Hand-over after the visit to the exhibit integrator

They are fitting out an outdoor trail for one wildlife park and want a giant animatronic spider, a red-knee tarantula, that comes with its own yard trolley. If the park likes it they will repeat it elsewhere: plan for 20 a year.

**What it does.** It wakes by itself when a visitor comes within 4 m of its face. Legs, feelers, fangs and abdomen all move. The legs go at a stalking 10 to 20 strokes a minute, and the foot of every leg must rise and fall at least 200 mm.

**Size.** At least 2.8 m across the feet, or it won't scare anyone. The plot and its gate are 4 m wide, the plot is 5 m long and the gate's beam is 2.4 m up. All of that counts with the figure moving.

**Handling.** One person tows it by hand over a level paved yard. Figure and trolley together stay under 250 kg. It travels in a truck 2 m wide inside with its limbs off, and their fitters put these back on site. The site sets M12 ground anchors and builds whatever footing we draw.

**Abuse.** A rope keeps visitors off, but a keeper will lean on it: 100 N on any foot. It stands in the rain all season.

**Power.** Their control box stands 5 m away and gives 24 V DC. The running draw is 570 W. It has eight motor outputs of 10 A, which can slow a motor but not reverse it. No mains in the figure.

**Finish.** Dark, hairy and soft to the eye, with no open joints. Their scenic painter adds the orange bands.

**Price.** They mentioned 12,000 euros ex works.

We weld steel and work foam. We have no sculptor, so nobody here can carve twenty spiders by hand.

## Design

**Eight feet that never touch the ground**

My first question is whether the spider stands on its own legs. I allow 145 kg for the figure. With four feet down, each carries 356 N, and a front foot is 1.5 m from its hip: 530 N m. A 33.7 by 1.7 pipe, light enough for a small motor to swing, has a section modulus of 1300 mm³ and would see 410 MPa, above the yield of S355. The feet would also scrape at every step. So a stand carries the body and the feet hang free.

A single column is the simplest stand. But 100 N across a front foot, 2.2 m ahead of it, twists a 33.7 by 3.2 pipe 990 long by about 2°, and the foot wanders some 80 mm. Two such posts, 1400 apart, turn the same push into 257 N on the front one and 157 N on the rear. They bend about 11 and 7 mm at the top, so the foot wanders about half as far, even before I add a brace to each. I take two posts on a base of 40 mm square tube, 1000 by 1840.

A 40 by 60 by 2 tube, the spine, is bolted across the posts. Roughly 90 kg hangs about half a metre ahead of the front post: 440 N m over 6400 mm³, or 70 MPa. Under the spine hang two rails with the leg hinges, 600 apart, 230 from leg to leg and 1160 above the ground.

**Seven motors that never reverse**

The control box cannot reverse a motor, so linear actuators are out. A crank that turns all round and rocks a limb through a rod needs no reversing, and its geometry sets the stroke. Eight legs, two feelers (palps), two fangs and the abdomen make thirteen moving things for eight outputs, and the price forbids thirteen gearmotors anyway. One motor therefore drives both legs of a pair from one crank pin, so that left and right step in turn. The palps share a shaft and a motor, and so do the fangs. That makes seven worm gearmotors, which hold still without power.

The leg cranks have throws of 23 mm (front pair) and 27 mm, on levers 220 high. The front rods pull up to about 39° out of their levers' plane, so a shorter throw gives a similar swing. The hindmost foot reaches least, about 0.92 m from its hinge, and moves through about 14°: some 225 mm.

The front leg decides the strength. Its own weight makes about 34 N m (an estimate), and 100 N at its mid-stroke reach of 1.57 m adds 157. Over an effective lever of 174 mm that is 1.10 kN in the rod, and on the 23 mm crank 25 N m. The 60 W gearmotor gives 17 N m rated and 30 peak, so it lifts a leaning keeper, but only briefly. With the leg fully raised the hinge sees about 200 N m, which puts 154 MPa into the 33.7 by 1.7 pipe. The lever's foot, pulled aslant, takes about 230 N m on 1370 mm³: 170 MPa, of 355. On the right the rod pulls with 1.2 kN, 28 above the crank: 33 N m, or about 600 MPa in the M10 screw, plus 260 from tightening, of 1080.

Across the foot's very tip, 100 N acts 1.8 m from the hinge. Two plain bushes 40 apart then carry 4.5 kN each, of 15 kN. Plastic bushes on a 16 mm shoulder screw need no grease, which suits a rainy season better than ball bearings in such a small hub.

On a palp, 100 N at 0.89 m gives 89 N m, or 12 N m at the motor through a 150 lever and a 20 crank. The same leg motor does it within its rating. The 20 mm C45 shaft sees about 76 MPa of shear at its cross-pin hole. The fangs weigh about 14 N m together. Through a 100 lever and a 20 crank that is 2.8 N m, nearly all of the small motor's 3.0, so a tension spring takes the weight. The palps have a spring too. Palps work low and fangs high, so that their paths do not cross in any phase.

The abdomen, about 28 kg with its centre 790 behind the hinge, makes 217 N m. Unaided, through 350 and a 27 crank, this asks 17 N m of a 25 N m motor. A coil spring 260 from the hinge, of 14.1 N/mm and squeezed by 60, pushes with 846 N and makes 220 N m, so the motor only works against the spring's change over the stroke, under 6 N m. The spring's seat stands on an M20 stud and can be wound up once the skin is on.

**A soft hide without a carver**

A glass-fibre shell 3 mm thick over the abdomen's 6 m² weighs about 31 kg, more than the whole abdomen may, and needs open gaps at each joint. Foam carved on the frame needs the sculptor we lack. So I mould the foam with the hair furrows in the mould, and brush on four coats of silicone, 0.5 mm in all. At 20 a year the moulds must be few. Each leg bends in one plane only, so one mould serves left and right, and one foot serves all ten limbs. I count nineteen moulds. Thin boots of elastic sponge, glued on both sides of each joint, close the skin.

The frame is all stock: sawn tube, bent pipe and bar, laser-cut plate and small turned bosses, in S355, welded and painted. That needs no tooling beyond bending dies and a few jigs, which is what the price wants.

**Through the gate and into the truck**

The trolley is a frame of 50 by 30 tube, 1320 wide and 1620 long, on four 100 mm castors rated 150 kg each. It sits 7° askew under the base. A 1320 square would carry the base too, but its front wheels would stand only 190 ahead of the centre of mass: much above 0.5 m/s, a stone that stops them throws the figure onto whoever is at the tow bar. So the front castors stand 300 further ahead, and a cross tube carries the base and its front pegs. This costs 3 kg. Each side tube then takes about 700 N some 280 behind its front castor: 161 N m, or 71 MPa. Friction alone is no way to hold a figure this tall, so the base's sides drop over four 16 mm pegs, and an M8 bolt in each clamps them. If the figure comes out at 175 kg, a 1 g jolt on two pegs is 860 N each, or 27 MPa in the tube's 2 mm wall.

The feet dip about 120 below the base, so on site the footing is a plinth of the trolley's height, 168 mm, with M12 anchors through the base.

The limbs plug into bored sockets, each held by two M8 screws.

**Wires**

The lead from the control box plugs into a sealed socket on the rear post. From there a cable hangs in a drip loop, enters the abdomen and runs along the spine to a fuse board in an IP66 box above a belly hatch. Each motor has its own fuse and a 1.5 mm² lead. A Hall switch under each crank finds the parking place, and an infrared sensor sits in the chin. The longer leads of three leg motors are tied to the motors' cans, clear of the levers.

**Order of work**

Weld and paint the trolley, stand, chassis and cage. Bolt the stand on the trolley and the chassis on the posts. Pin in the hubs, then fit motors, cranks and rods. Lower in the abdomen cage with its spring wound down. Wire it and run it bare. Then glue on belly, flanks and collars, plug in the limbs, and close the fangs, waist and abdomen. The carapace, a lid with four M5 screws, and the belly hatch go on last. For service the lid and the hatch come off, and each leg motor slides out of its own slot in the deck.

**Check against the visit**

- Across the feet: met, about 3.2 m, of at least 2.8.
- Plot and gate: met. Moving, it sweeps about 3.45 m by 4.2 m and reaches 2.15 m high, within 4 by 5 by 2.4.
- Foot travel: met, 225 mm at the hindmost pair, of at least 200. Leg speed: met, 15 strokes a minute at rated load, between 10 and 20.
- 100 N on a foot: met for strength, by the stresses above. By the sum above, the motors of the first three pairs exceed their rating while it lasts, but stay below their peak. Their maker must still say for how long, and the control box must stop them sooner.
- Mass: met on estimate, 173 kg with the trolley, of 250. Dense foam and silicone could bring it to about 200 kg.
- Power: met. All motors at rated load draw 23.5 A, or 564 W, and the sensors 2 W, of 570, on seven one-way outputs, with no mains inside.
- Waking at 4 m: the sensor is rated to 5 m; to be tested on site.
- Truck: met, 1.51 m wide with the limbs off, of 2. The price is that the collars are glued to the limbs on site; whether their fitters can do that has still to be asked.
- Towing by one person: not yet shown, still to be tested, and the weakest point. At 3% rolling resistance the pull is only about 50 N; tipping is the trouble. The centre of mass lies about 1030 high and 470 behind the front wheels. To fall over them when a stone stops them dead, it must rise √(1030² + 470²) − 1030 = 102 mm. That takes 1.4 m/s, a walking pace, if the stop itself eats no energy; it eats at least a sixth, so the limit is about 1.5 m/s. That is too near a walk for an estimated centre of mass, so the front castors must go further ahead: another 100 turns the 1.4 into 1.7 m/s. Steady braking tips it forward at 0.45 g, and so does a slope of about 24°. It is for hand towing on level ground, at a walk: at a run it can still go over. The raised tow bar has only about 28° to steer in between the palps; where the yard asks more, they must go on after towing.
- Anchors: met, four holes for M12. The plinth's plan has still to be drawn, and the wind's pull on anchors and posts worked out.
- Rain and a full season: to be tested. The motors are IP65 and the board's box IP66, but I have no rating for the Hall switches: a sealed type must be found.
- Finish: not yet met under the abdomen; met at the other joints: dark, furrowed and closed at the limbs, fangs and waist. Two openings are left under the abdomen: a slot, 110 by 50, for the rear post, and a 60 mm hole for the 20 mm cable. The foam there rides about 195 up and down the post and the cable, and up to 58 to and fro, ten times a minute all season. Before release both need a sleeve of the elastic sponge, with enough slack for that; its folds, its grip on the cable and its life have still to be worked out and tried, and the model below lacks both sleeves. The orange bands are left to their painter.
- Price: not costed, which must be done against the 12,000 euros before we quote. Shared motors, shared moulds and stock steel serve it.

design.py (build123d, millimetres) builds the pieces and their assembly, and ends with product, the parts list, where each made piece names the folder of its shop programs. Part 1 of 4:

FILE: design.py
"""Giant animatronic red-knee tarantula on its stand and yard trolley.

It faces -y, its left is +x, and the front post stands on the origin. Seven worm gearmotors turn cranks all round;
rods rock the eight legs, the pedipalps, the fangs and the abdomen. A welded steel frame carries foam under a silicone skin.
"""

import math
from collections import defaultdict, namedtuple
from contextlib import contextmanager
from functools import cache

from build123d import *


# ---------------------------------------------------------------- stock

TROLLEY_TUBE = {"type": "box", "w": 50, "h": 30, "wall": 1.5, "r": 3}
BASE_TUBE = {"type": "box", "w": 40, "h": 40, "wall": 2, "r": 4}
SPINE_TUBE = {"type": "box", "w": 40, "h": 60, "wall": 2, "r": 4}
FRONT_TUBE = {**BASE_TUBE, "wall": 1.5}  # carries no post
FRAME_TUBE = {"type": "box", "w": 30, "h": 30, "wall": 2, "r": 3}
BACK_TUBE = {**BASE_TUBE, "wall": 5, "r": 7.5}  # under the rear post; its wall also steadies the figure on a slope
POST_PIPE = {"type": "tube", "d": 33.7, "wall": 3.2}
SLIM_PIPE = {"type": "tube", "d": 22, "wall": 1.5}  # fangs, braces and tow bar
HANDLE_PIPE = {"type": "tube", "d": 26.9, "wall": 2.3}
# Pipes, levers, pins and shafts bear the limb's weight and 100 N at its tip within 0.6 of yield
SOCKET_PIPE = {"type": "tube", "d": 38, "wall": 3}  # bored out
PALP_SOCKET_PIPE = {"type": "tube", "d": 33.7, "wall": 2.6}  # bored out
THICK_PIPE = {"type": "tube", "d": 33.7, "wall": 1.7}  # upper legs; precision tube to EN 10305-3
THIN_PIPE = {"type": "tube", "d": 30, "wall": 1.2}  # lower legs and palps; precision tube to EN 10305-3
LEVER_PIPE = {"type": "tube", "d": 30, "wall": 2.5}
CAGE_BAR = {"type": "rect", "w": 5, "h": 5}
FLAT_BAR = {"type": "rect", "w": 20, "h": 5}
STRAP_BAR = {"type": "rect", "w": 5, "h": 16}
STRINGER_BAR = {"type": "rect", "w": 3, "h": 10}
BLOCK_BAR = {"type": "rect", "w": 36, "h": 36}
NUT_BAR = {"type": "round", "d": 16}
SWIVEL_BAR = {"type": "rect", "w": 24, "h": 24}
PLATE, THICK_PLATE = 5, 6
FRAME, CAGE, BLOCK = FRAME_TUBE["w"], CAGE_BAR["w"], BLOCK_BAR["w"]
CLEAR = {4: 4.5, 5: 5.8, 6: 6.6, 8: 9, 10: 11, 12: 13}  # clearance holes by thread
PITCH = {4: 0.7, 5: 0.8, 6: 1, 8: 1.25, 10: 1.5, 12: 1.75, 20: 2.5}

# ---------------------------------------------------------------- trolley and stand

TROLLEY = 1320  # its width, and its length from the front of the cross tube under the base
TROLLEY_AHEAD = 300  # it reaches this much further ahead, so that a dead stop at walking pace does not tip the figure
TROLLEY_AT, TROLLEY_SKEW = (-60, -385), -7  # the middle of the cross tube's front
CASTOR_H, CASTOR_D, CASTOR_W, CASTOR_TRAIL = 128, 100, 32, 38
CASTOR_PLATE, CASTOR_HOLES, CASTOR_T = (100, 85), (80, 60), 3
FIXED_CASTOR_H, PAD_T = 125, 10  # the front castors carry two thirds of the weight: they steer, and their brakes lock wheel and swivel
TROLLEY_Z = CASTOR_H + PAD_T
TOW_L, HANDLE_L, TOW_EYE = 1450, 260, 16
KING_PIN = (12, 20, 10, 16)  # the tow bar swivels on a shoulder screw: shoulder, its length, thread, its length
TOW_BOSS, SWIVEL_PLAY = (36, 20), 0.5
TOW_Z = TROLLEY_Z - TOW_BOSS[1] - KING_PIN[1] / 2
TOW_AHEAD, LUG_R, LUG_TAIL, LUG_GAP, TOW_BUSH_D = 25, 12, 14, SWIVEL_BAR["w"], 11
TOW_REACH = TOW_AHEAD + TROLLEY_TUBE["w"] / 2
BASE_Z = TROLLEY_Z + TROLLEY_TUBE["h"]
BASE_TOP = BASE_Z + BASE_TUBE["h"]
BASE_W, BASE_L, POST_PITCH = 1000, 1840, 1400
ANCHOR_IN = 200  # holes for M12 ground anchors
# The base's sides drop over four pegs, on cleats beside the trolley's cross and back tubes; a bolt in each peg clamps the side to its cleat
PEG_D, PEG_HOLE, PEG_LEAD, PEG_THREAD, PEG_BORE, PEG_BOLT_L = 16, 17, 2, 8, 6.8, 20
PEG_H = BASE_TUBE["h"] - 1  # ends just under the washer, and stops the bolt before it can crush the tube
PEG_TAIL_D, PEG_TAIL_L, PEG_TAIL_LEAD, CLEAT_HOLE, CLEAT_W = 12, 10, 0.5, 12.4, 30
PEG_X = (BASE_W - BASE_TUBE["w"]) / 2
PEG_Y = [TROLLEY_AT[1] - TROLLEY_AT[0] * math.tan(math.radians(TROLLEY_SKEW)) + aft / math.cos(math.radians(TROLLEY_SKEW))
         for aft in (TROLLEY_TUBE["w"] / 2, TROLLEY - TROLLEY_TUBE["w"] / 2)]  # abreast of where the two tubes cross the base's middle
CLEAT_REACH = PEG_X * math.sin(math.radians(-TROLLEY_SKEW)) - TROLLEY_TUBE["w"] / 2  # the left pegs stand behind their tubes, the right ones ahead
BRACE_RISE, BRACE_LEAN = 600, 31
FLANGE, FLANGE_HOLES = 120, 90  # post to spine, four M10
# The feet dip 120 below the base: off its trolley the figure is anchored on a plinth of the trolley's height
SOCKET_Z, SOCKET_TAB, SOCKET_HOLE, SOCKET_SCREWS, SOCKET_BACK = 840, (84, 60), 36, 40, 30  # the control box's lead plugs in here

# ---------------------------------------------------------------- chassis

SPINE_Z, SPINE_Y = 1210, (-835, 1460)
SPINE_TOP = SPINE_Z + SPINE_TUBE["h"]
POST_L = SPINE_Z - 2 * THICK_PLATE - BASE_TOP
HIP_X, HIP_Y, HIP_PITCH, HIP_Z, HIP_RISE = 300, -820, 230, 1160, 45
RAIL_TOP = HIP_Z - HIP_RISE
FLOOR_Z = RAIL_TOP - FRAME
RAIL_END = 25  # beyond the first and last hip
MIDDLE_Y = HIP_Y + 1.5 * HIP_PITCH
RIB_Y, RIB_R = (MIDDLE_Y - HIP_PITCH, MIDDLE_Y), 20
BELLY_FLOOR, ROOF_Z, STRAP_R = 1007, 1812, 75
RIB = [(HIP_X, RAIL_TOP), (HIP_X, 1300), (382, 1400), (382, 1590), (255, 1735), (70, ROOF_Z - CAGE / 2)]
HATCH, HATCH_R, HATCH_SCREWS, HATCH_T, HATCH_RIM, DRAIN_D = (420, 620), 90, (220, 570), 2, 40, 16  # passes the motor deck as a whole
HATCH_THREAD = 5
BOARD, BOARD_HOLES, BOARD_HOLE, BOARD_T, STANDOFF = (150, 210), (136, 196), 4.3, 2, 15
BOX, BOX_WALL, BOX_LID, BOX_Y, BOX_BOSS, BOARD_AHEAD = (230, 300, 70), 3, 16, MIDDLE_Y - 60, 11, 30  # the board's sealed box opens toward the hatch
BOX_POST, BOX_FOOT, BOX_FIXINGS, BOX_LID_SCREWS = (30, 18), 4, (184, 282), (212, 282)  # both sets of screws lie in the corner posts, outside the seal
# The carapace is a lid: a tongue glued in each side of it is screwed to a rail between the ribs, through holes under its rim
LID_X, LID_Y, LID_Z = RIB[2][0] + CAGE / 2, sum(RIB_Y) / 2, 1495
LID_SCREWS, LID_THREAD, LID_ACCESS, TONGUE, TONGUE_EDGE, TONGUE_T = 150, 5, 14, (200, 110), 15, 2

# ---------------------------------------------------------------- limbs

# heading from +x, femur's rise, lean of the limb's plane, segment lengths, downward turns between them;
# pose: how much higher the left one is held, and the right one lower; twist: how far the right one is turned aft in its socket
Limb = namedtuple("Limb", "heading rise lean lengths turns pose twist", defaults=(0,))
LEGS = {
    1: Limb(-68.5, 23.5, 0, (645, 170, 460, 460, 245, 275), (50, 31, 10, 0, -40), 0),
    2: Limb(-30.5, 23, 0, (590, 170, 505, 415, 240, 275), (43, 32, 17, 0, -40), 2.5),
    3: Limb(19.5, 32, -5, (555, 170, 570, 410, 220, 275), (49, 36, 46, 0, -67), 1),
    4: Limb(24, 32, -7, (455, 170, 520, 375, 230, 275), (56, 34, 46, 0, -73), 1.5, 9),
}
PALP = Limb(-90, 4.5, 9, (425, 455, 135, 275), (75, 0, -30), -5)
PIPE_BEND_R, FOAM_BEND_R = 70, 90
LAGGING_D, LAGGING_END = 80, 20  # pipe insulation is the limbs' light core, and ends short of the foam
FEMUR_LAGGING_D, FEMUR_LAGGING_END = 118, 45  # a second layer in each femur, up to this far from the knee
SPLICE, SPLICE_LAP = 150, 50  # the thin pipe is welded into the thick one below the knee
FOOT_L, FOOT_PEG, ANKLE_R = 200, 110, 47
FOOT = [(0, ANKLE_R, ANKLE_R), (30, 48, 51), (60, 47, 53), (90, 44, 52), (120, 39, 49), (148, 33, 43), (172, 27, 35), (191, 18, 24), (FOOT_L, 6, 8)]  # along, half height, half width
# A collar is a boot of elastic sponge, glued in the body's wall and on the limb's root.
# From the hinge: the middle of its inner end, that end's slant, the end of its cuff, the limb's root; the radii of cuff, root and bore
Coxa = namedtuple("Coxa", "start slant cuff end radius root bore")
LEG_COXA, PALP_COXA = Coxa(58, 35, 185, 250, 90, 68, 50), Coxa(70, 0, 100, 210, 62, 56, 40)
COXA_TURNS = {1: 60, 2: 45, 3: -25, 4: -10}  # each leg's collar is turned to the slant of the wall
BOOT_T, ROOT_FLOOR, PALP_X = 3.5, 5, 208
GLUE = 0.1  # play of a glued seat
FURROW = 0.11  # depth of the hair furrows over their pitch

# ---------------------------------------------------------------- body

PARTING_Z = 1235  # between belly and flanks
# height, half width, front, back, fullness
FOREBODY = [(985, 245, -880, -90, 3.4), (1015, 325, -970, 0, 3.8), (1085, 385, -1033, 60, 4), (1185, 405, -1048, 70, 4), (1290, 408, -1048, 66, 3.8),
            (1395, 410, -1044, 54, 3.4), (1500, 410, -1034, 34, 2.9), (1605, 405, -1026, 14, 2.5), (1710, 395, -1020, 0, 2.3), (1815, 380, -1016, -10, 2.2)]
ROOM = [(BELLY_FLOOR, 252, -886, -84, 3.4), (1035, 315, -958, -14, 3.8), (1095, 363, -1010, 36, 4), (1185, 381, -1017, 44, 3.95), (PARTING_Z, 383, -1018, 45, 3.95), (1290, 383, -1014, 41, 3.8), (1395, 383, -1012, 29, 3.4),
        (1500, 382, -1008, 9, 2.9), (1605, 376, -1000, -14, 2.5), (1700, 324, -994, -75, 2.5), (1770, 222, -970, -190, 2.6), (ROOF_Z, 80, -905, -300, 3)]  # the same for the inside
# along y, half width, underside of the dome, crown
CARAPACE = [(-1072, 40, 1700, 1752), (-1058, 150, 1675, 1782), (-1015, 255, 1630, 1808), (-940, 342, 1570, 1834), (-850, 402, 1525, 1852), (-750, 438, 1495, 1852),
            (-645, 455, 1480, 1838), (-540, 458, 1475, 1846), (-435, 453, 1475, 1858), (-330, 438, 1480, 1848), (-228, 412, 1490, 1818), (-130, 370, 1505, 1776),
            (-45, 305, 1530, 1728), (15, 215, 1560, 1682), (42, 110, 1585, 1645)]
RIM = [(-1120, 1790), (-1050, 1715), (-950, 1640), (-830, 1574), (-670, 1530), (-450, 1520), (-200, 1545), (100, 1630)]  # the carapace's lower edge, from the side
EYES = [((42, -900, 1816), 46), ((62, -967, 1806), 24), ((108, -935, 1805), 26), ((118, -878, 1816), 26)]  # the left ones: middle, radius
SHAFT_Y, PALP_Z, FANG_Z = -935, 1150, 1590  # the two cross shafts
FANG_X, FANG_DROOP, FANG_CORE_L, FANG_STEP = 160, 13, 350, 9
# from the fang shaft: outer edge (ahead, up), inner edge (ahead, up), half width
FANG_BASE = [((315, 76), (230, -166), 127), ((385, 38), (280, -170), 118), ((432, -2), (322, -168), 108)]
FANG = [((482, -68), (355, -185), 93), ((510, -150), (381, -220), 76), ((498, -235), (403, -263), 50), ((464, -295), (417, -300), 24), ((434, -324), (424, -321), 6)]
FANG_SEAM, FANG_SEAM_UP, FANG_SEAM_R = 200, 19, 136  # where the base starts: along its core, its middle above the core, its radius
FANG_WINDOW, FANG_HOLLOW = (148, 168), (72, 66, 320)  # the hollow's radii and its end
FORMERS, FORMER_T = {"rear": (92, 45, 46), "front": (64, 32, 24)}, 1.5  # discs on the fang's core: radius; pitch radius and diameter of five windows
# Behind its seam a fang's base is a boot, the lip, which rolls back on itself inside the head and is glued in the window
LIP_FOLD, LIP_SLANT, LIP_DEEP, LIP_HOLE = 8, 21, 6, 228  # the fold ahead of the shaft and its slant in plan; the cuff's edge under the skin
LIP = [(0, 0, 0), (30, 0.5, 7), (65, 1, 13), (105, 1.5, 17), (160, 2.2, 19), (300, 4, 20)]  # behind the seam: how far, its swell all round, and more on top
LOBE_AT, LOBE = (90, -1030, 1322), (88, 78, 175)  # mouth lobes: seat; half width, half height, length
LOBE_HOLLOW = (58, 28, 115)  # radii and depth
SENSOR_Z, SENSOR_D, SENSOR_L = 1150, 24, 45  # infrared sensor in the chin
WAIST_Z, WAIST_R, WAIST_Y, WAIST_T = 1385, 240, (-40, 240), 4
PLUG_T = 20  # two slices close the slit through which the belly passes the front post
WAIST_SEAM, WAIST_NOTCH = 0.5, (10, 60)  # the sleeve's butt, in degrees; its notch for the front post, degrees and length
ABDOMEN_Y, ABDOMEN_Z, ABDOMEN_L, ABDOMEN_R, ABDOMEN_WALL, ABDOMEN_RIDGES = 930, 1480, 1760, 610, 17, 40
POST_SLOT, CABLE_HOLE, CABLE_HOLE_AT = (110, 50), 60, (-300, 1420)
ZIP_W, ZIP_T, ZIP_SPAN = 30, 2, (50, 102)  # opens the seam under the abdomen's drive; degrees from the waist

# ---------------------------------------------------------------- abdomen frame

WAIST_HINGE_Y, PILLOW_X, PILLOW_H, PILLOW_BOLTS, WAIST_SHAFT = 140, 60, 36.5, 105, 25
WAIST_HINGE_Z = SPINE_TOP + PAD_T + PILLOW_H
BEAM_Y = (200, 1565)
CAGE_R, CAGE_ARC, CAGE_HALF = ABDOMEN_R - ABDOMEN_WALL, 1130, 640  # radius, curve lengthwise, half length
ROOM_END = [(705, 342), (765, 275), (815, 195), (845, 120), (859, 50)]  # the foam's inside beyond the cage: from the middle, radius
HOOPS, HOOP_GAP = (130, 370, 620), 30  # each way from the middle; open below, to pass over the spine
STRINGERS = (150, 90, 30, 330, 270, 210)

# ---------------------------------------------------------------- springs that carry the abdomen, the palps and the fangs

SPRING_Y, SEAT_D, SEAT_T, SEAT_BORE, SEAT_SPIGOT, SEAT_LEAD = 400, 88, 5, 20.5, 8, 1.5
# The lower seat stands on a nut and its lock nut on a stud. Wound down, it leaves the spring nearly slack while the cage and its rod are fitted;
# it is then wound up until the spring carries the finished abdomen
JACK_THREAD, JACK_L, JACK_BOSS, JACK_LIFT = 20, 130, (36, 12), 75
SPRING_ARM, ANCHOR_D, ANCHOR_GROOVE, ANCHOR_HEAD, ANCHOR_AT = 100, 9, 6, 12, 19  # the hooks hang in the grooves of screwed-in anchors; lengths count between these
PULLS = {"palp": (68, (-162, 196)), "fang": (80, (-160, 60))}  # the spring arm's angle from ahead; the anchor on the cheek, behind and above the shaft
Spring = namedtuple("Spring", "d wire coils free fitted ends")


def hook_span(name):
    angle, anchor = PULLS[name]
    return math.dist(anchor, (SPRING_ARM * math.cos(math.radians(angle)), SPRING_ARM * math.sin(math.radians(angle)))) - ANCHOR_D


SPRINGS = {
    "abdomen": Spring(87, 8, 6, 170, ABDOMEN_Z - FRAME / 2 - SPINE_TOP - JACK_LIFT - 2 * SEAT_T, "closed"),
    "palp": Spring(28, 3.5, 38, 163, hook_span("palp"), "hooks"),
    "fang": Spring(24, 3, 30, 119, hook_span("fang"), "hooks"),
}
SPIGOT_D = SPRINGS["abdomen"].d - 2 * SPRINGS["abdomen"].wire - 2

# ---------------------------------------------------------------- leg hinge

BUSH_BORE, BUSH_D, BUSH_L, BUSH_FLANGE, BUSH_FLANGE_T = 16, 18, 17, 24, 1  # plain bushes in an H7 bore; 100 N across a foot puts 4.3 kN on each
HUB_D, HUB_L, HUB_PLAY = 40, 55, 1
CLEVIS_IN, CLEVIS_T, CLEVIS_R, CLEVIS_TOP = HUB_L + 2 * BUSH_FLANGE_T + HUB_PLAY, 6, 9, 56
CLEVIS_FLARE = (12, 15)  # its tips lead the hub in: length, angle
CLEVIS_BAR = {"type": "rect", "w": CLEVIS_T, "h": 40}
CLEVIS_OUT = CLEVIS_IN + 2 * CLEVIS_T
STOP_IN, STOP_UP, STOP_D, STOP_L = 6, 44, 8, 70  # catches the lever 3 degrees past its stroke if a rod is off
HINGE_PIN = (BUSH_BORE, CLEVIS_OUT, 12, 18)  # a shoulder screw: shoulder, its length, thread, its length
# A limb's pipe slides into a bored socket until it seats on the hub or the block; two screws clamp both walls to a nut bar in the pipe
Socket = namedtuple("Socket", "stock pipe start end turn")  # its ends from the hinge; the screws are turned so that a driver passes the lever
LEG_SOCKET, PALP_SOCKET = Socket(SOCKET_PIPE, THICK_PIPE, 12, 150, 15), Socket(PALP_SOCKET_PIPE, THIN_PIPE, BLOCK / 2, 74, 0)
SOCKET_PLAY, SOCKET_LEAD, SOCKET_BOLTS, NUT_BAR_END, THIGH_START = 0.6, 0.8, (34, 54), 12, 13
LEVER_L, LEVER_IN, LEVER_LEAN, LEVER_R, LEVER_FOOT, LEVER_CAP = 220, 64, 45, 60, 15, (36, 12)

# ---------------------------------------------------------------- drives

# shaft, journal, pilot; the DIN 6885 key, its length, its depths in shaft and hub; the crank's thickness and its boss's radius
Output = namedtuple("Output", "d journal pilot key key_l in_shaft in_hub crank_t boss")
SMALL_OUTPUT, BIG_OUTPUT = Output(12, 15, 20, 4, 14, 2.5, 1.8, 15, 16), Output(20, 25, 36, 6, 18, 3.5, 2.8, 20, 20)
LEVER_T, CRANK_GAP, CRANK_NOSE, SET_SCREW, SET_SCREW_L = 15, 8, 12, 5, 10
CROSS_SHAFT, CROSS_PIN, LEVER_BOSS = 20, 6, 18
# bore, ball width, eye width, eye, ball, reach, thread depth, neck, hexagon, its length, spacer across, spacer length
RodEnd = namedtuple("RodEnd", "d width eye_w eye ball reach depth neck af hex_l spacer_d spacer")
ROD_ENDS = {8: RodEnd(8, 12, 9, 22, 15.88, 36, 16, 12.5, 14, 5, 11, 5), 10: RodEnd(10, 14, 10.5, 26, 19.05, 43, 20, 15, 17, 6.5, 13, 6)}
SHIM = 1  # DIN 988, between the two balls on a leg crank
BIG_THROW, FRONT_THROW, SMALL_THROW, PALP_LEVER, FANG_LEVER, ABDOMEN_LEVER = 27, 23, 20, 150, SPRING_ARM, 350
# output, fixing screw, its holes, the can's diameter, start and length, and its axis beside and below the shaft's foot
Motor = namedtuple("Motor", "output screw holes can start length beside below")
BIG_HOLES = tuple((x, y) for x in (-28, 28) for y in (-28, 28))
LEG_MOTOR = Motor(BIG_OUTPUT, 6, BIG_HOLES, 60, 56, 105, 22, 31)
ABDOMEN_MOTOR = LEG_MOTOR._replace(length=130)
SMALL_MOTOR = Motor(SMALL_OUTPUT, 4, tuple((x, y) for x in (-35, 13) for y in (-15, 15)), 35.8, 40, 65, 0, 18.5)
WORM_BOX_D, WORM_BOX_H, PILOT_H = 92, 52, 3
HALL, HALL_FROM, HALL_SCREW = (28, 12, 6), 26, 48  # Hall switch: size, its near end and its screw from the shaft
DECK_X, DECK_BOSS_D, BOSS_D = (-58, 40), 25, 22
DECK_BOSS = WORM_BOX_H + PILOT_H + 1  # a motor drops off its pilot and slides out of the deck's slot by itself, with its crank on
DECK_Z = SPINE_TOP + DECK_BOSS
BOSS_THREAD, BOSS_THREAD_L = 10, 22
MOTOR_Y, MOTOR_PITCH = -570, 120
DECK_Y = [MOTOR_Y + (k - 0.5) * MOTOR_PITCH for k in range(len(LEGS) + 1)]  # a boss on each side of each motor
CHEEK_X, HEAD_MOTOR_Y, FLANGE_UNIT_BOLTS = 75, -790, 90
ABDOMEN_MOTOR_Z = 1150
LEG_THROWS = {1: FRONT_THROW, 2: BIG_THROW, 3: BIG_THROW, 4: BIG_THROW}  # the front rods pull aslant and need less
LEG_CRANKS = {1: -90, 2: -112, 3: -98, 4: 104}
LEVER_POSE = {1: -4, 2: -2.5, 3: -2, 4: -1.5}
PALP_CRANK, FANG_CRANK, ABDOMEN_CRANK = 72, -70, 0
SHAFT_LEVERS = {"palp": 97, "fang": -101}
MOTORS = {"fang": SMALL_MOTOR, "palp": LEG_MOTOR, **{f"leg {n}": LEG_MOTOR for n in LEGS}, "abdomen": ABDOMEN_MOTOR}

FLOOR = (Align.CENTER, Align.CENTER, Align.MIN)
CEILING = (Align.CENTER, Align.CENTER, Align.MAX)


def sin(degrees):
    return math.sin(math.radians(degrees))


def cos(degrees):
    return math.cos(math.radians(degrees))


def tan(degrees):
    return math.tan(math.radians(degrees))


def polar(length, degrees):
    return Vector(length * cos(degrees), length * sin(degrees))


def point(place, *local):
    return (place * Pos(*local)).position


def way(place, *local):
    return point(place, *local) - place.position


def frame(origin, x, z):
    return Plane(origin, x, z).location


def hip(n, side):
    """A leg's hinge: x outward, y up, z the axis."""
    heading = LEGS[n].heading
    return Pos(side * HIP_X, HIP_Y + (n - 1) * HIP_PITCH, HIP_Z) * Rot(0, 0, heading if side > 0 else 180 - heading) * Rot(90, 0, 0)


def cross_shaft(z, x=0):
    """A place on a cross shaft: x ahead, y up, z the axis, toward the spider's right."""
    return frame((x, SHAFT_Y, z), (0, -1, 0), (-1, 0, 0))


def leg_root(n, side):
    return hip(n, side) * Rot(0, 0, LEGS[n].rise + side * LEGS[n].pose)


def roll(limb, side):
    """How far a limb is turned in its socket."""
    return limb.lean if side > 0 else -limb.lean - limb.twist


def palp_root(side):
    return cross_shaft(PALP_Z, side * PALP_X) * Rot(0, 0, PALP.rise + side * PALP.pose)


def fang_root(side):
    return cross_shaft(FANG_Z, side * FANG_X) * Rot(0, 0, -FANG_DROOP)


def corners(limb):
    """The corners of a limb's centre line in its own plane, from the hinge to the tip."""
    points, angle = [Vector(0, 0)], 0
    for length, turn in zip(limb.lengths, (*limb.turns, 0)):
        points.append(points[-1] + polar(length, angle))
        angle -= turn
    return points


def toward(a, b, distance):
    return a + (b - a).normalized() * distance


def bent_line(points, radius):
    """Straights through the points, joined by bends of one radius."""
    edges, last = [], points[0]
    for before, corner, after in zip(points, points[1:], points[2:]):
        turn = (corner - before).get_angle(after - corner)
        if turn > 0.01:
            start, end = (toward(corner, other, radius * tan(turn / 2)) for other in (before, after))
            edges += [Edge.make_line(last, start), Edge.make_tangent_arc(start, corner - before, end)]
            last = end
    return Wire([*edges, Edge.make_line(last, points[-1])])


# ================================================================ foam and skin
# It takes four brushed coats of silicone, 0.5 thick in all; glue faces stay bare, and each seam is glued and sealed with silicone
# The skin runs closed over each joint: collars, lips and the waist sleeve are glued on both sides of it, and fold and stretch


def hairy(a, b, ridges, fullness=2, depth=FURROW, bunch=0):
    """Half an outline from (a, 0) over (0, b) to (-a, 0), with an uneven hair furrow between each two ridges.
    Fullness 2 is an ellipse and 4 nearly square; bunch gathers more ridges on the flat sides."""
    power, step = fullness / (fullness - 1), 180 / ridges

    def reach(angle):
        return (abs(a * cos(angle)) ** power + abs(b * sin(angle)) ** power) ** (1 / power)

    tops = []
    for k in range(ridges + 1):
        before, after = (angle - bunch * sin(4 * angle) for angle in ((k - 0.5) * step, (k + 0.5) * step))
        tops.append((polar(reach(after), before + 90) - polar(reach(before), after + 90)) / sin(after - before))
    points = tops[:1]
    for k, (p, q) in enumerate(zip(tops, tops[1:])):
        sunk = depth * (0.7 + 0.3 * sin(137 * k)) * min(1, 2.5 * sin((k + 0.5) * step))  # furrows fade toward the mould's parting
        points += [p + (q - p) * (0.5 + 0.12 * sin(222 * k)) + (q - p).rotate(Axis.Z, 90) * sunk, q] if depth else [q]
    return points


def ring(plane, half, whole=True):
    points = half + [Vector(p.X, -p.Y) for p in half[-2:0:-1]] if whole else half
    return [plane.origin + plane.x_dir * p.X + plane.y_dir * p.Y for p in points]


def skin(sections):
    """A ruled loft through sections that stand close together. A furrow's flank that twists is creased across."""
    patches = [sections[0][::-1], sections[-1]]
    for near, far in zip(sections, sections[1:]):
        for k in range(len(near)):
            a, b, c, d = near[k - 1], near[k], far[k], far[k - 1]
            twist = (b - a).cross(d - a).normalized().dot(c - a)
            patches += [(a, b, c, d)] if abs(twist) < 1e-8 else [(a, b, c), (a, c, d)] if k % 2 else [(a, b, d), (b, c, d)]
    return Solid(Shell([Face(Wire.make_polygon(patch)) for patch in patches]))


def flowing(rows, steps):
    """More rows, on smooth curves through the given ones."""
    before, after = ([2 * u - v for u, v in zip(*ends)] for ends in (rows[:2], rows[:-3:-1]))
    rows, shares = [before, *rows, after], [k / steps for k in range(steps)]
    return [[b + t / 2 * (c - a + t * (2 * a - 5 * b + 4 * c - d + t * (3 * (b - c) + d - a))) for a, b, c, d in zip(*rows[k:k + 4])] for k in range(len(rows) - 3) for t in shares] + [rows[-2]]


def eased(rows, at):
    """The sizes at a place between two rows."""
    a, b = next(pair for pair in zip(rows, rows[1:]) if at <= pair[1][0] + 1e-6)
    share = (1 - cos(180 * (at - a[0]) / (b[0] - a[0]))) / 2
    return [u + (v - u) * share for u, v in zip(a[1:], b[1:])]


def limb_rows(limb, radius, end):
    """Distance along the limb, half depth and half width: each joint swells."""
    marks, run = [], 0
    for length, turn in zip(limb.lengths, limb.turns):
        saved = radius * (tan(abs(turn) / 2) - math.radians(abs(turn)) / 2)
        marks.append(run + length - saved)
        run += length - 2 * saved
    if limb is PALP:
        knee, wrist, ankle = marks
        return [(PALP_COXA.end, PALP_COXA.root, PALP_COXA.root), (knee - 120, 72, 62), (knee + 30, 66, 60), (knee + 130, 52, 50),
                (wrist - 90, 48, 46), (wrist - 10, 56, 55), (wrist + 55, 47, 46), (ankle - 10, 55, 55), (end, ANKLE_R, ANKLE_R)]
    knee, cap, shin, wrist, ankle = marks
    return [(LEG_COXA.end, LEG_COXA.root, LEG_COXA.root), (0.75 * knee, 86, 66), (knee, 76, 64), (cap - 20, 66, 60), (cap + 70, 55, 50), (shin - 120, 53, 48), (shin - 10, 62, 59),
            (shin + 85, 49, 46), (wrist - 100, 50, 47), (wrist, 59, 58), (wrist + 85, 46, 45), (ankle - 85, 48, 46), (ankle - 10, 56, 55), (end, ANKLE_R, ANKLE_R)]


def peg_end(limb):
    ankle, tip = corners(limb)[-2:]
    return toward(tip, ankle, FOOT_L - FOOT_PEG)


def upper_line(limb):
    root, knee, cap, shin = corners(limb)[:4]
    return [toward(root, knee, THIGH_START), knee, cap, toward(cap, shin, SPLICE)]


def lower_line(limb):
    cap, shin, _, ankle = corners(limb)[2:6]
    return [toward(cap, shin, SPLICE - SPLICE_LAP), shin, ankle, peg_end(limb)]


def palp_line():
    root, knee, _, ankle, _ = corners(PALP)
    return [toward(root, knee, PALP_SOCKET.start), knee, ankle, peg_end(PALP)]


@cache
def limb_outside(limb):
    *joints, tip = corners(limb)
    line = bent_line([*joints, toward(tip, joints[-1], FOOT_L)], FOAM_BEND_R)
    rows = limb_rows(limb, FOAM_BEND_R, line.length)
    start, span = rows[0][0], line.length - rows[0][0]
    count, sections = round(span / 24), []
    for k in range(count + 1):
        at = start + span * k / count
        along = line % (at / line.length)
        sections.append(ring(Plane(line @ (at / line.length), along.rotate(Axis.Z, 90), along), hairy(*eased(rows, at), 12, depth=FURROW / 2)))
    return skin(sections)


def solid_pipe(points, d):
    line = bent_line(points, PIPE_BEND_R)
    return Solid.sweep(Face(Wire.make_circle(d / 2, Plane(line @ 0, (0, 0, 1), line % 0))), line)


def lagging_line(limb):
    root, knee, *middle, _, ankle, tip = corners(limb)
    start = (PALP_COXA if limb is PALP else LEG_COXA).end + LAGGING_END
    return [toward(root, knee, start), knee, *middle, ankle, toward(tip, ankle, FOOT_L + LAGGING_END)]


def limb_pipes(limb, play=0):
    runs = [(palp_line(), THIN_PIPE)] if limb is PALP else [(upper_line(limb), THICK_PIPE), (lower_line(limb), THIN_PIPE)]
    return [solid_pipe(line, section["d"] + play) for line, section in runs]


def make_lagging(limb):
    with BuildPart() as lagging:
        add(solid_pipe(lagging_line(limb), LAGGING_D))
        add(limb_pipes(limb, 2 * GLUE), mode=Mode.SUBTRACT)
    return lagging.part


def femur_lagging_length(limb):
    return limb.lengths[0] - FEMUR_LAGGING_END - LEG_COXA.end - LAGGING_END


def make_femur_lagging(limb):
    with BuildPart() as lagging:
        with BuildSketch(Plane.YZ.offset(LEG_COXA.end + LAGGING_END)):
            Circle(FEMUR_LAGGING_D / 2)
            Circle(LAGGING_D / 2, mode=Mode.SUBTRACT)
        extrude(amount=femur_lagging_length(limb))
    return lagging.part


def limb_core(limb):
    """The lagged pipes, as they lie in the mould."""
    first, second, *_, last = line = lagging_line(limb)
    ends = [([Vector(0, 0), toward(first, second, 1)], THIN_PIPE if limb is PALP else THICK_PIPE), ([toward(last, line[-2], 1), peg_end(limb)], THIN_PIPE)]
    femur = [] if limb is PALP else [make_femur_lagging(limb)]
    return solid_pipe(line, LAGGING_D).fuse(*(solid_pipe(points, section["d"]) for points, section in ends), *femur)


def make_limb(limb):
    """The foam of a leg or a palp, cast round its lagged pipes."""
    with BuildPart() as foam:
        add(limb_outside(limb))
        add(limb_core(limb), mode=Mode.SUBTRACT)
    return foam.part


def foot_outside():
    return skin([ring(Plane.YZ.offset(x), hairy(high, wide, 20, depth=0)) for x, high, wide in flowing(FOOT, 3)])


def foot_bore():
    return Solid.make_cylinder(THIN_PIPE["d"] / 2 + GLUE, 2 * FOOT_PEG + 2, Plane.YZ.offset(-FOOT_PEG))


def make_foot():
    with BuildPart() as foot:
        add(foot_outside())
        add(foot_bore(), mode=Mode.SUBTRACT)
    return foot.part


def coxa_back(size):
    return Plane((size.start, 0, 0), z_dir=polar(1, -size.slant))


def coxa_solid(size, inset):
    """The cuff, and its blend into the limb's root."""
    with BuildPart() as solid:
        with BuildSketch():
            with BuildLine():
                shoulder, root = (size.cuff, size.radius - inset), (size.end, size.root - inset)
                Spline(shoulder, root, tangents=[(1, 0), (1, 0)])
                Polyline(root, (size.end, 0), (ROOT_FLOOR, 0), (ROOT_FLOOR, shoulder[1]), shoulder)
            make_face()
        revolve(axis=Axis.X)
    return solid.part


def coxa_outside(size):
    blank = coxa_solid(size, GLUE)
    with BuildPart() as coxa:
        add(blank)
        split(bisect_by=coxa_back(size))
    return coxa.part


def coxa_hollow(size):
    blank = coxa_solid(size, GLUE + BOOT_T)
    with BuildPart() as hollow:
        add(blank)
        split(bisect_by=Plane.YZ.offset(size.end - BOOT_T), keep=Keep.BOTTOM)
        with Locations(Plane.YZ.offset(size.end)):
            Cylinder(size.bore, 4 * BOOT_T)
    return hollow.part


def make_coxa(size):
    """A boot of elastic sponge that seals a limb's root. The hinge is its origin."""
    outside, hollow = coxa_outside(size), coxa_hollow(size)
    with BuildPart() as coxa:
        add(outside)
        add(hollow, mode=Mode.SUBTRACT)
    return coxa.part


def horn(rows, ridges, depth):
    """A loft through sections that each reach from an outer to an inner edge. The fang's pipe lies along x."""
    sections = []
    for *edges, wide in flowing([(*outer, *inner, wide) for outer, inner, wide in rows], 4):
        outer, inner = (Vector(*edge).rotate(Axis.Z, FANG_DROOP) for edge in (edges[:2], edges[2:]))
        up = (outer - inner) / 2
        sections.append(ring(Plane(inner + up, up, up.rotate(Axis.Z, -90)), hairy(up.length, wide, ridges, depth=depth)))
    return skin(sections)


def fang_room():
    """The hollow between the formers, and the pipe's seat."""
    mouth, floor, depth = FANG_HOLLOW
    with BuildPart() as room:
        with Locations(Plane.YZ.offset(FANG_SEAM)):
            Cone(mouth, floor, depth - FANG_SEAM, align=FLOOR)
            Cylinder(mouth, FANG_SEAM, align=CEILING)
        with Locations(Plane.YZ):
            Cylinder(SLIM_PIPE["d"] / 2 + GLUE, BLOCK / 2 + FANG_CORE_L + 2, align=FLOOR)
    return room.part


@cache
def fang_base_outside():
    seam = [tuple(Vector(FANG_SEAM, FANG_SEAM_UP + edge * FANG_SEAM_R).rotate(Axis.Z, -FANG_DROOP))[:2] for edge in (1, -1)]
    return horn([(*seam, FANG_SEAM_R), *FANG_BASE], 20, FURROW)


def make_fang_base():
    room = fang_room()
    with BuildPart() as base:
        add(fang_base_outside())
        add(room, mode=Mode.SUBTRACT)
    return base.part


def make_fang():
    outer, inner = (Vector(edge) for edge in FANG_BASE[-1][:2])
    seat = [tuple(toward(a, b, FANG_STEP))[:2] for a, b in ((outer, inner), (inner, outer))]
    with BuildPart() as fang:
        add(horn([(*seat, FANG_BASE[-1][2] - FANG_STEP), *FANG], 24, 0))
    return fang.part


def lobe_outside():
    wide, high, long = LOBE
    return skin([ring(Plane.XY.offset(long * (sin(a) - sin(5))), hairy(wide * cos(a), high * cos(a), 10)) for a in range(5, 86, 8)])


def lobe_hollow():
    return Solid.make_cone(*LOBE_HOLLOW)


def make_mouth_lobe():
    with BuildPart() as lobe:
        add(lobe_outside())
        add(lobe_hollow(), mode=Mode.SUBTRACT)
    return lobe.part


def forebody(rows, ridges, depth, side=0):
    """A loft through level sections: whole, or its left or right half."""
    return skin([ring(Plane((0, (front + back) / 2, z), (0, 1, 0), (0, 0, -side or 1)), hairy((back - front) / 2, wide, ridges, full, depth, 10), not side) for z, wide, front, back, full in rows])


@cache
def forebody_outside(side=0):
    """The belly's, or a flank's."""
    rows = flowing(FOREBODY, 3)
    below, above = [row for row in rows if row[0] < PARTING_Z], [row for row in rows if row[0] > PARTING_Z]
    seam = [PARTING_Z, *eased(rows, PARTING_Z)]
    return forebody([seam, *above] if side else [*below, seam], 32, FURROW, side)


@cache
def forebody_room():
    return forebody(ROOM, 18, 0)


@cache
def rib_seats():
    """Grooves in which the ribs are glued."""
    with BuildSketch() as outline:
        Polygon(*RIB, *[(-x, z) for x, z in RIB[::-1]], align=None)
        offset(amount=CAGE / 2 + GLUE, kind=Kind.INTERSECTION)
    return [Solid.extrude(Plane.XZ.offset(CAGE / 2 + 1 - y) * outline.face(), (0, CAGE + 2, 0)) for y in RIB_Y]


@cache
def above_rim():
    with BuildPart() as above:
        with BuildSketch(Plane.YZ):
            with BuildLine():
                Spline(*RIM)
                Polyline(RIM[-1], (RIM[-1][0], 2000), (RIM[0][0], 2000), RIM[0])
            make_face()
        extrude(amount=600, both=True)
    return above.part


def coxa_places(side):
    return [*((LEG_COXA, leg_root(n, side) * Rot(side * COXA_TURNS[n], 0, 0)) for n in LEGS), (PALP_COXA, palp_root(side))]


def fang_window(side, play=0):
    with BuildPart() as window:
        with BuildSketch(Plane.XZ.offset(-SHAFT_Y - 105)):
            with Locations((side * FANG_X, FANG_Z - 3)):
                SlotOverall(2 * (FANG_WINDOW[1] - play), 2 * (FANG_WINDOW[0] - play), rotation=90)
        extrude(amount=300)
    return window.part


def under_skin(deep):
    return forebody([(z, wide - deep, front + deep, back - deep, full) for z, wide, front, back, full in FOREBODY if z > PARTING_Z], 32, 0)


def lip_fold(side):
    return Plane((side * FANG_X, SHAFT_Y - LIP_FOLD, FANG_Z), z_dir=(side * sin(LIP_SLANT), -cos(LIP_SLANT), 0))


def lip_trunk(side, inset):
    seam, sections = fang_root(side) * Pos(FANG_SEAM, FANG_SEAM_UP) * Plane.YZ.location, []
    half = hairy(FANG_SEAM_R - inset, FANG_SEAM_R - inset, 20)
    for back, swell, hump in LIP:
        grown = [p + p.normalized() * (swell + hump * max(0, p.X / p.length) ** 2) for p in half]
        sections.append(ring(Plane(Pos(0, back + inset) * seam), grown))
    return skin(sections[::-1])


def lip_outside(side):
    window, groove = fang_window(side, GLUE), fang_window(side, GLUE + BOOT_T).split(lip_fold(side).offset(BOOT_T))
    with BuildPart() as blank:
        add(window)
        add(groove, mode=Mode.SUBTRACT)
        add(under_skin(LIP_DEEP), mode=Mode.INTERSECT)
        add(lip_trunk(side, 0))
        split(bisect_by=lip_fold(side))
    return blank.part


def lip_hollow(side):
    with BuildPart() as hollow:
        add(lip_trunk(side, BOOT_T))
        with Locations(Location(point(fang_root(side), FANG_SEAM, FANG_SEAM_UP), (90, 0, 0))):
            Cylinder(LIP_HOLE / 2, 100)
    return hollow.part


def make_fang_lip(side):
    blank, hollow = lip_outside(side), lip_hollow(side)
    with BuildPart() as lip:
        add(blank)
        add(hollow, mode=Mode.SUBTRACT)
    return lip.part


def waist_bore(radius, start, end):
    return Solid.make_cylinder(radius, end - start, Plane((0, start, WAIST_Z), (-1, 0, 0), (0, 1, 0)))


def root_holes(side):
    return [Solid.make_cylinder(size.radius, 300, Plane(place * Plane.YZ.offset(ROOT_FLOOR).location)) for size, place in coxa_places(side)]


def hatch_opening():
    with BuildPart() as opening:
        with BuildSketch(Plane((0, MIDDLE_Y, BELLY_FLOOR + 10))):
            RectangleRounded(HATCH[0] + 2, HATCH[1] + 2, HATCH_R + 1)
        extrude(amount=-100)
    return opening.part


def post_slit():
    with BuildPart() as slit:
        with BuildSketch(Plane((0, 50, PARTING_Z + 10))):
            SlotCenterToCenter(100, 2 * PLUG_T, rotation=90)
        extrude(amount=-300)
    return slit.part


def make_belly_plug():
    """A slice of the belly's back wall, between the front post and the waist sleeve."""
    with BuildPart() as plug:
        with BuildSketch():
            Polygon(*[(back, z) for z, _, _, back, _ in [*flowing(FOREBODY, 3), *ROOM[::-1]] if z < PARTING_Z], align=None)
            with Locations((POST_PIPE["d"] / 2 + 1, WAIST_Z - WAIST_R)):
                Rectangle(100, 300, align=(Align.MIN, Align.MAX), mode=Mode.INTERSECT)
        extrude(amount=PLUG_T)
    return plug.part


def lid_seat(side):
    """The outer face of a lid rail: y up, z outward."""
    return frame((side * LID_X, LID_Y, LID_Z), (0, side, 0), (side, 0, 0))


def lid_screws(side):
    return [lid_seat(side) * Pos(end * LID_SCREWS / 2, 0) for end in (1, -1)]


def tongue_pocket(side, play):
    with BuildPart() as pocket:
        with Locations(lid_seat(side) * Pos(0, TONGUE[1] - TONGUE_EDGE, TONGUE_T + play)):
            Box(RIB_Y[1] - RIB_Y[0], TONGUE[1] + 5, 60, align=(Align.CENTER, Align.MAX, Align.MAX))
    return pocket.part


def sensor_hole():
    return Solid.make_cylinder(SENSOR_D / 2 + GLUE, 150, Plane((0, SHAFT_Y - 50, SENSOR_Z), (1, 0, 0), (0, -1, 0)))


def mouth_seat():
    wide, high = LOBE_AT[0] + LOBE[0] + 2, LOBE[1] + 2
    return Solid.make_box(2 * wide, 50, 2 * high, Plane((-wide, LOBE_AT[1] - 50, LOBE_AT[2] - high)))


def belly_cuts():
    return [*root_holes(1)[:-1], *root_holes(-1)[:-1], waist_bore(WAIST_R, *WAIST_Y), hatch_opening(), post_slit()]


def chin_holes():
    return [root_holes(1)[-1], root_holes(-1)[-1], sensor_hole()]


def flank_cuts(side):
    access = [Solid.make_cylinder(LID_ACCESS / 2, 60, Plane(place)) for place in lid_screws(side)]
    return [above_rim(), *root_holes(side)[:-1], waist_bore(WAIST_R, *WAIST_Y), *rib_seats(), tongue_pocket(side, 2), *access]


def make_belly():
    cuts = belly_cuts() + chin_holes()
    with BuildPart() as belly:
        add(forebody_outside())
        add([forebody_room(), *cuts], mode=Mode.SUBTRACT)
    return belly.part


def make_flank(side):
    cuts = [*flank_cuts(side), fang_window(side), mouth_seat()]
    with BuildPart() as flank:
        add(forebody_outside(side))
        add([forebody_room(), *cuts], mode=Mode.SUBTRACT)
    return flank.part


@cache
def carapace_outside():
    above = above_rim()
    with BuildPart() as dome:
        add(skin([ring(Plane((0, y, low), (1, 0, 0), (0, -1, 0)), hairy(wide, crown - low, 30, 1.9, FURROW / 2), whole=False) for y, wide, low, crown in flowing(CARAPACE, 3)]))
        add(above, mode=Mode.INTERSECT)
        for (x, y, z), radius in EYES:
            with Locations((x, y, z), (-x, y, z)):
                Sphere(radius, rotation=(0, 90, 0))
    return dome.part


def carapace_cuts():
    return [fang_window(1), fang_window(-1), waist_bore(WAIST_R, *WAIST_Y), *rib_seats(), tongue_pocket(1, GLUE), tongue_pocket(-1, GLUE)]


def make_carapace():
    dome, cuts = carapace_outside(), carapace_cuts()
    with BuildPart() as carapace:
        add(dome)
        add([forebody_room(), *cuts], mode=Mode.SUBTRACT)
    return carapace.part


def make_hatch_pad():
    with BuildPart() as pad:
        with BuildSketch():
            RectangleRounded(*HATCH, HATCH_R)
            with GridLocations(*HATCH_SCREWS, 2, 2):
                Circle(DRAIN_D / 2, mode=Mode.SUBTRACT)
            Circle(DRAIN_D / 2, mode=Mode.SUBTRACT)
        extrude(amount=BELLY_FLOOR - HATCH_T - FOREBODY[0][0])
    return pad.part


def make_waist_sleeve():
    with BuildPart() as sleeve:
        with BuildSketch(Plane.XZ):
            with Locations((WAIST_R - WAIST_T, 0)):
                Rectangle(WAIST_T, WAIST_Y[1] - WAIST_Y[0], align=Align.MIN)
        revolve(revolution_arc=360 - WAIST_SEAM)
        with BuildSketch():
            Polygon((0, 0), *(polar(2 * WAIST_R, (end * WAIST_NOTCH[0] - WAIST_SEAM) / 2) for end in (-1, 1)), align=None)
        extrude(amount=WAIST_NOTCH[1], mode=Mode.SUBTRACT)
    return sleeve.part


def cage_radius(along, inset=0):
    """The cage's radius at a distance from its middle."""
    return CAGE_R - CAGE_ARC + math.sqrt((CAGE_ARC - inset) ** 2 - along**2)


def abdomen_plane(along):
    return Plane((0, ABDOMEN_Y + along, ABDOMEN_Z), (0, 0, 1), (0, 1, 0))


def abdomen_outside(side):
    return skin([ring(Plane((0, ABDOMEN_Y - ABDOMEN_L / 2 * cos(a), ABDOMEN_Z), (0, 0, 1), (0, side, 0)), hairy(ABDOMEN_R * sin(a), ABDOMEN_R * sin(a), ABDOMEN_RIDGES), whole=False) for a in range(2, 180, 4)])


@cache
def abdomen_room():
    """A flat gore lies on each stringer."""
    half = [(p.Y, p.X + CAGE_R - CAGE_ARC) for p in (polar(CAGE_ARC / cos(2), angle) for angle in range(2, 36, 4))] + ROOM_END
    meridian = [(-along, r) for along, r in half[::-1]] + half
    return skin([ring(Plane(abdomen_plane(along).location * Rot(0, 0, 5)), hairy(r, r, 18, depth=0)) for along, r in meridian])


def abdomen_cuts(side):
    with BuildPart() as holes:
        with BuildSketch(Plane.XY.offset(ABDOMEN_Z)):
            with Locations((0, POST_PITCH)):
                SlotOverall(*POST_SLOT, rotation=90)
            if side < 0:
                with Locations(CABLE_HOLE_AT):
                    Circle(CABLE_HOLE / 2)
        extrude(amount=-ABDOMEN_R)
    return [waist_bore(WAIST_R, WAIST_Y[0], WAIST_Y[1] + 25), *holes.solids()]


def make_zip():
    """Lies on the two gores that meet under the abdomen."""
    sections, slope = [], 90 / ABDOMEN_RIDGES
    for a in range(ZIP_SPAN[0], ZIP_SPAN[1] + 1, 4):
        y, z = ABDOMEN_Y - ABDOMEN_L / 2 * cos(a), ABDOMEN_Z - ABDOMEN_R * sin(a) / cos(slope)
        top = [Vector(x, y, z + abs(x) * tan(slope)) for x in (-ZIP_W / 2, 0, ZIP_W / 2)]
        sections.append(top + [p - Vector(0, 0, ZIP_T) for p in top[::-1]])
    with BuildPart() as fastener:
        add(skin(sections))
    return fastener.part


def make_abdomen_half(side):
    cuts = [abdomen_room(), *abdomen_cuts(side)]
    with BuildPart() as half:
        add(abdomen_outside(side))
        add(cuts, mode=Mode.SUBTRACT)
    return half.part


# ================================================================ sawn pieces

Cut = namedtuple("Cut", "section length start end", defaults=(0, 0))  # along z from 0, with a mitre at each end
HOOP_R = [round(cage_radius(along + CAGE / 2, STRINGER_BAR["w"]) - CAGE / 2, 2) for along in HOOPS]
SPOKE_L = [FRAME / 2 + math.sqrt((r - CAGE / 2) ** 2 - (FRAME / 2 + CAGE) ** 2) for r in HOOP_R]  # each lies along one side of the beam

CUTS = {
    "trolley_tube": Cut(TROLLEY_TUBE, TROLLEY - TROLLEY_TUBE["w"], 45, -45),
    "trolley_side_tube": Cut(TROLLEY_TUBE, TROLLEY + TROLLEY_AHEAD - TROLLEY_TUBE["w"], 45, -45),
    "trolley_middle_tube": Cut(TROLLEY_TUBE, TROLLEY - 2 * TROLLEY_TUBE["w"]),
    "tow_bar": Cut(SLIM_PIPE, TOW_EYE + TOW_L - 8),
    "tow_handle": Cut(HANDLE_PIPE, HANDLE_L),
    "base_side": Cut(BASE_TUBE, BASE_L - BASE_TUBE["w"], 45, -45),
    "base_front": Cut(FRONT_TUBE, BASE_W - BASE_TUBE["w"], 45, -45),
    "base_back": Cut(BACK_TUBE, BASE_W - BASE_TUBE["w"], 45, -45),
    "base_cross_tube": Cut(BASE_TUBE, BASE_W - 2 * BASE_TUBE["w"]),
    "post": Cut(POST_PIPE, POST_L),
    "brace": Cut(SLIM_PIPE, round(BRACE_RISE / cos(BRACE_LEAN)), -BRACE_LEAN, 90 - BRACE_LEAN),
    "spine": Cut(SPINE_TUBE, SPINE_Y[1] - SPINE_Y[0]),
    "drop_tube": Cut(FRAME_TUBE, SPINE_Z - RAIL_TOP),
    "cross_tube": Cut(FRAME_TUBE, 2 * HIP_X - FRAME),
    "hip_rail": Cut(FRAME_TUBE, 3 * HIP_PITCH + 2 * RAIL_END),
    "tie_tube": Cut(FRAME_TUBE, 2 * CHEEK_X),
    "board_bar": Cut(FLAT_BAR, BOX_FIXINGS[0] + 20),
    "lid_rail": Cut(FLAT_BAR, RIB_Y[1] - RIB_Y[0] - CAGE),
    "nut_bar": Cut(NUT_BAR, SOCKET_BOLTS[1] - SOCKET_BOLTS[0] + 2 * NUT_BAR_END),
    "shaft_block": Cut(BLOCK_BAR, BLOCK),
    "fang_core": Cut(SLIM_PIPE, FANG_CORE_L),
    "abdomen_beam": Cut(FRAME_TUBE, BEAM_Y[1] - BEAM_Y[0]),
    "long_spoke": Cut(CAGE_BAR, SPOKE_L[0]),
    "short_spoke": Cut(CAGE_BAR, SPOKE_L[2]),
    "ridge_bar": Cut(CAGE_BAR, RIB_Y[1] - RIB_Y[0] - CAGE),
}


def pair(name, apart):
    return [CUTS[name].length / 2 + side * apart / 2 for side in (-1, 1)]


Holes = namedtuple("Holes", "d places tapped along", defaults=(False, (0, 1, 0)))
CROSS_HOLES = {
    "tow_bar": [Holes(TOW_BUSH_D + 0.25, [TOW_EYE])],
    "base_side": [Holes(CLEAR[12], pair("base_side", BASE_L - 2 * ANCHOR_IN)), Holes(PEG_HOLE, [y + CUTS["base_side"].length - POST_PITCH for y in PEG_Y])],
    "board_bar": [Holes(4, pair("board_bar", BOX_FIXINGS[0]), tapped=True)],
    "lid_rail": [Holes(LID_THREAD, pair("lid_rail", LID_SCREWS), tapped=True)],
    "nut_bar": [Holes(8, pair("nut_bar", SOCKET_BOLTS[1] - SOCKET_BOLTS[0]), tapped=True)],
}
# ends that are coped to a round piece lying along y: its radius, and its middle along the piece
COPES = {"tow_bar": (math.ceil(HANDLE_PIPE["d"]) / 2, TOW_EYE + TOW_L)}


def profile(section):
    with BuildSketch() as sketch:
        if "d" in section:
            Circle(section["d"] / 2)
            if "wall" in section:
                Circle(section["d"] / 2 - section["wall"], mode=Mode.SUBTRACT)
        elif "wall" in section:
            RectangleRounded(section["w"], section["h"], section["r"])
            RectangleRounded(section["w"] - 2 * section["wall"], section["h"] - 2 * section["wall"], section["r"] - section["wall"], mode=Mode.SUBTRACT)
        else:
            Rectangle(section["w"], section["h"])
    return sketch.sketch


def make_sawn(name):
    section, length, start, end = CUTS[name]
    outline = profile(section)
    with BuildPart() as bar:
        extrude(Plane.XY.offset(-50) * outline, amount=length + 100)
        split(bisect_by=Plane((0, 0, 0), z_dir=(-sin(start), 0, cos(start))))
        split(bisect_by=Plane((0, 0, length), z_dir=(sin(end), 0, -cos(end))))
        for holes in CROSS_HOLES.get(name, []):
            with Locations(*[Plane((0, 0, at), z_dir=holes.along) for at in holes.places]):
                Cylinder(holes.d / 2, 100, mode=Mode.SUBTRACT)
        if name in COPES:
            radius, at = COPES[name]
            with Locations(Location((0, 0, at), (90, 0, 0))):
                Cylinder(radius, 100, mode=Mode.SUBTRACT)
    return bar.part


def bore_mouths(part, d):
    return [edge for edge in part.edges().filter_by(GeomType.CIRCLE) if abs(edge.radius - d / 2) < 0.01 and edge.is_closed]


def make_shaft_block():
    """Carries a palp's or a fang's pipe on its cross shaft."""
    with BuildPart() as block:
        Box(BLOCK, BLOCK, BLOCK, align=FLOOR)
        Cylinder(CROSS_SHAFT / 2, BLOCK, align=FLOOR, mode=Mode.SUBTRACT)
        chamfer(bore_mouths(block, CROSS_SHAFT), 0.5)
        with Locations(Location((0, 0, BLOCK / 2), (90, 0, 0))):
            Cylinder(CROSS_PIN / 2, BLOCK, mode=Mode.SUBTRACT)
    return block.part


SWIVEL_L = KING_PIN[1] - SWIVEL_PLAY


def make_tow_swivel():
    """Turns on the king pin, and carries the tow bar's lugs."""
    with BuildPart() as block:
        Box(SWIVEL_BAR["w"], SWIVEL_BAR["h"], SWIVEL_L, align=FLOOR)
        Cylinder(KING_PIN[0] / 2, SWIVEL_L, align=FLOOR, mode=Mode.SUBTRACT)
        chamfer(bore_mouths(block, KING_PIN[0]), 0.5)
    return block.part


# ================================================================ bent pieces


def swept(section, line):
    outline = Plane(line @ 0, (0, 0, 1), line % 0) * Rot(0, 0, 0 if "d" in section else 90) * profile(section)
    with BuildPart() as bar:
        sweep(outline, line)
    return bar.part


def socket_screws(section, turn):
    """Where a socket's screws enter a pipe that lies along x."""
    return [Rot(turn, 0, 0) * Location((at, section["d"] / 2, 0), (-90, 0, 0)) for at in SOCKET_BOLTS]


def make_thigh_pipe(n, side=1):
    """Its end is a saddle that seats on the hub, and so sets its depth and the leg's lean."""
    blank, lean = swept(THICK_PIPE, bent_line(upper_line(LEGS[n]), PIPE_BEND_R)), roll(LEGS[n], side)
    with BuildPart() as pipe:
        add(blank)
        Cylinder(HUB_D / 2, HUB_L, rotation=(-lean, 0, 0), mode=Mode.SUBTRACT)
        with Locations(*socket_screws(THICK_PIPE, LEG_SOCKET.turn - lean)):
            Cylinder(CLEAR[8] / 2, THICK_PIPE["d"], mode=Mode.SUBTRACT)
    return pipe.part


def make_shin_pipe(n):
    return swept(THIN_PIPE, bent_line(lower_line(LEGS[n]), PIPE_BEND_R))


def make_palp_pipe():
    blank = swept(THIN_PIPE, bent_line(palp_line(), PIPE_BEND_R))
    with BuildPart() as pipe:
        add(blank)
        with Locations(*socket_screws(THIN_PIPE, PALP_SOCKET.turn)):
            Cylinder(CLEAR[8] / 2, THIN_PIPE["d"], mode=Mode.SUBTRACT)
    return pipe.part


def strap_line():
    x, low = HIP_X - FRAME / 2 - STRAP_BAR["w"] / 2, STRAP_BAR["w"] / 2
    top = RAIL_TOP - FRAME_TUBE["r"] - BELLY_FLOOR
    return [Vector(-x, top), Vector(-x, low), Vector(x, low), Vector(x, top)]


def make_belly_strap():
    """Hangs between the hip rails, and carries the belly and its hatch."""
    blank = swept(STRAP_BAR, bent_line(strap_line(), STRAP_R))
    with BuildPart() as strap:
        add(blank)
        with Locations(*[Location((side * HATCH_SCREWS[0] / 2, 0, 0), (-90, 0, 0)) for side in (1, -1)]):
            Cylinder(HATCH_THREAD / 2, STRAP_BAR["w"], align=FLOOR, mode=Mode.SUBTRACT)
    return strap.part


def lever_line():
    top = LEVER_L - ROD_ENDS[10].width / 2 - ROD_ENDS[10].spacer - LEVER_CAP[1]
    return [polar(LEVER_FOOT, 90 + LEVER_LEAN), Vector(-LEVER_IN, LEVER_IN / tan(LEVER_LEAN)), Vector(-LEVER_IN, top)]


def make_leg_lever():
    """Coped to sit on the hub, whose axis is its z."""
    blank = swept(LEVER_PIPE, bent_line(lever_line(), LEVER_R))
    with BuildPart() as lever:
        add(blank)
        Cylinder(HUB_D / 2, HUB_L, mode=Mode.SUBTRACT)
    return lever.part


def clevis_line():
    x, low = (CLEVIS_IN + CLEVIS_T) / 2, CLEVIS_T / 2 - HIP_RISE
    ear = [Vector(x, low), Vector(x, CLEVIS_TOP), Vector(x, CLEVIS_TOP) + polar(CLEVIS_FLARE[0], 90 - CLEVIS_FLARE[1])]
    return bent_line([*(Vector(-p.X, p.Y) for p in ear[::-1]), *ear], CLEVIS_R + CLEVIS_T / 2)


def make_clevis():
    """The leg's pin lies on its x axis."""
    blank = swept(CLEVIS_BAR, clevis_line())
    with BuildPart() as clevis:
        add(blank)
        for at, d in (((0, 0, 0), BUSH_BORE), ((0, STOP_UP, -STOP_IN), STOP_D)):
            with Locations(Location(at, (0, 90, 0))):
                Cylinder(d / 2, CLEVIS_OUT, mode=Mode.SUBTRACT)
        chamfer([edge for edge in bore_mouths(clevis, BUSH_BORE) if abs(edge.arc_center.X) > CLEVIS_IN / 2 + 1], 0.5)
    return clevis.part


def rib_line():
    return [Vector(x, z - RAIL_TOP) for x, z in RIB] + [Vector(-x, z - RAIL_TOP) for x, z in RIB[::-1]]


def make_rib():
    return swept(CAGE_BAR, bent_line(rib_line(), RIB_R))


def hoop_line(k):
    return Wire([Edge.make_circle(HOOP_R[k], start_angle=HOOP_GAP / 2, end_angle=360 - HOOP_GAP / 2)])


def make_hoop(k):
    return swept(CAGE_BAR, hoop_line(k))


STRINGER_R = CAGE_ARC - STRINGER_BAR["w"] / 2
STRINGER_ANGLE = round(math.degrees(math.asin(CAGE_HALF / STRINGER_R)))  # each way from its middle


def stringer_line():
    return Wire([Edge.make_circle(STRINGER_R, start_angle=-STRINGER_ANGLE, end_angle=STRINGER_ANGLE)])


def make_stringer():
    return swept(STRINGER_BAR, stringer_line())


# ================================================================ laser-cut pieces


def grid(x, y):
    return [(i * x / 2, j * y / 2) for i in (-1, 1) for j in (-1, 1)]


BOARD_SCREWS = [(i * BOARD_HOLES[0] / 2, j * BOARD_HOLES[1] / 2) for i in (-1, 1) for j in (-1, 0, 1)]
DECK_SEATS = [Pos(0, MOTOR_Y + k * MOTOR_PITCH) * Rot(0, 0, 180) for k in range(len(LEGS))]
CHEEK_SEATS = [Pos(SHAFT_Y - HEAD_MOTOR_Y, up) * Rot(0, 0, 90) for up in (PALP_LEVER, FANG_Z - PALP_Z - FANG_LEVER)]


def hall_screws(seats):
    return [tuple(point(seat, HALL_SCREW, 0))[:2] for seat in seats]


# holes that are drilled and tapped after cutting: thread, places
TAPPED = {
    "castor_pad": (8, grid(*CASTOR_HOLES)),
    "socket_tab": (4, grid(SOCKET_SCREWS, SOCKET_SCREWS)),
    "pillow_plate": (10, grid(2 * PILLOW_X, PILLOW_BOLTS)),
    "motor_deck": (4, hall_screws(DECK_SEATS)),
    "cheek": (4, hall_screws(CHEEK_SEATS)),
    "motor_plate": (4, hall_screws([Location()])),
}
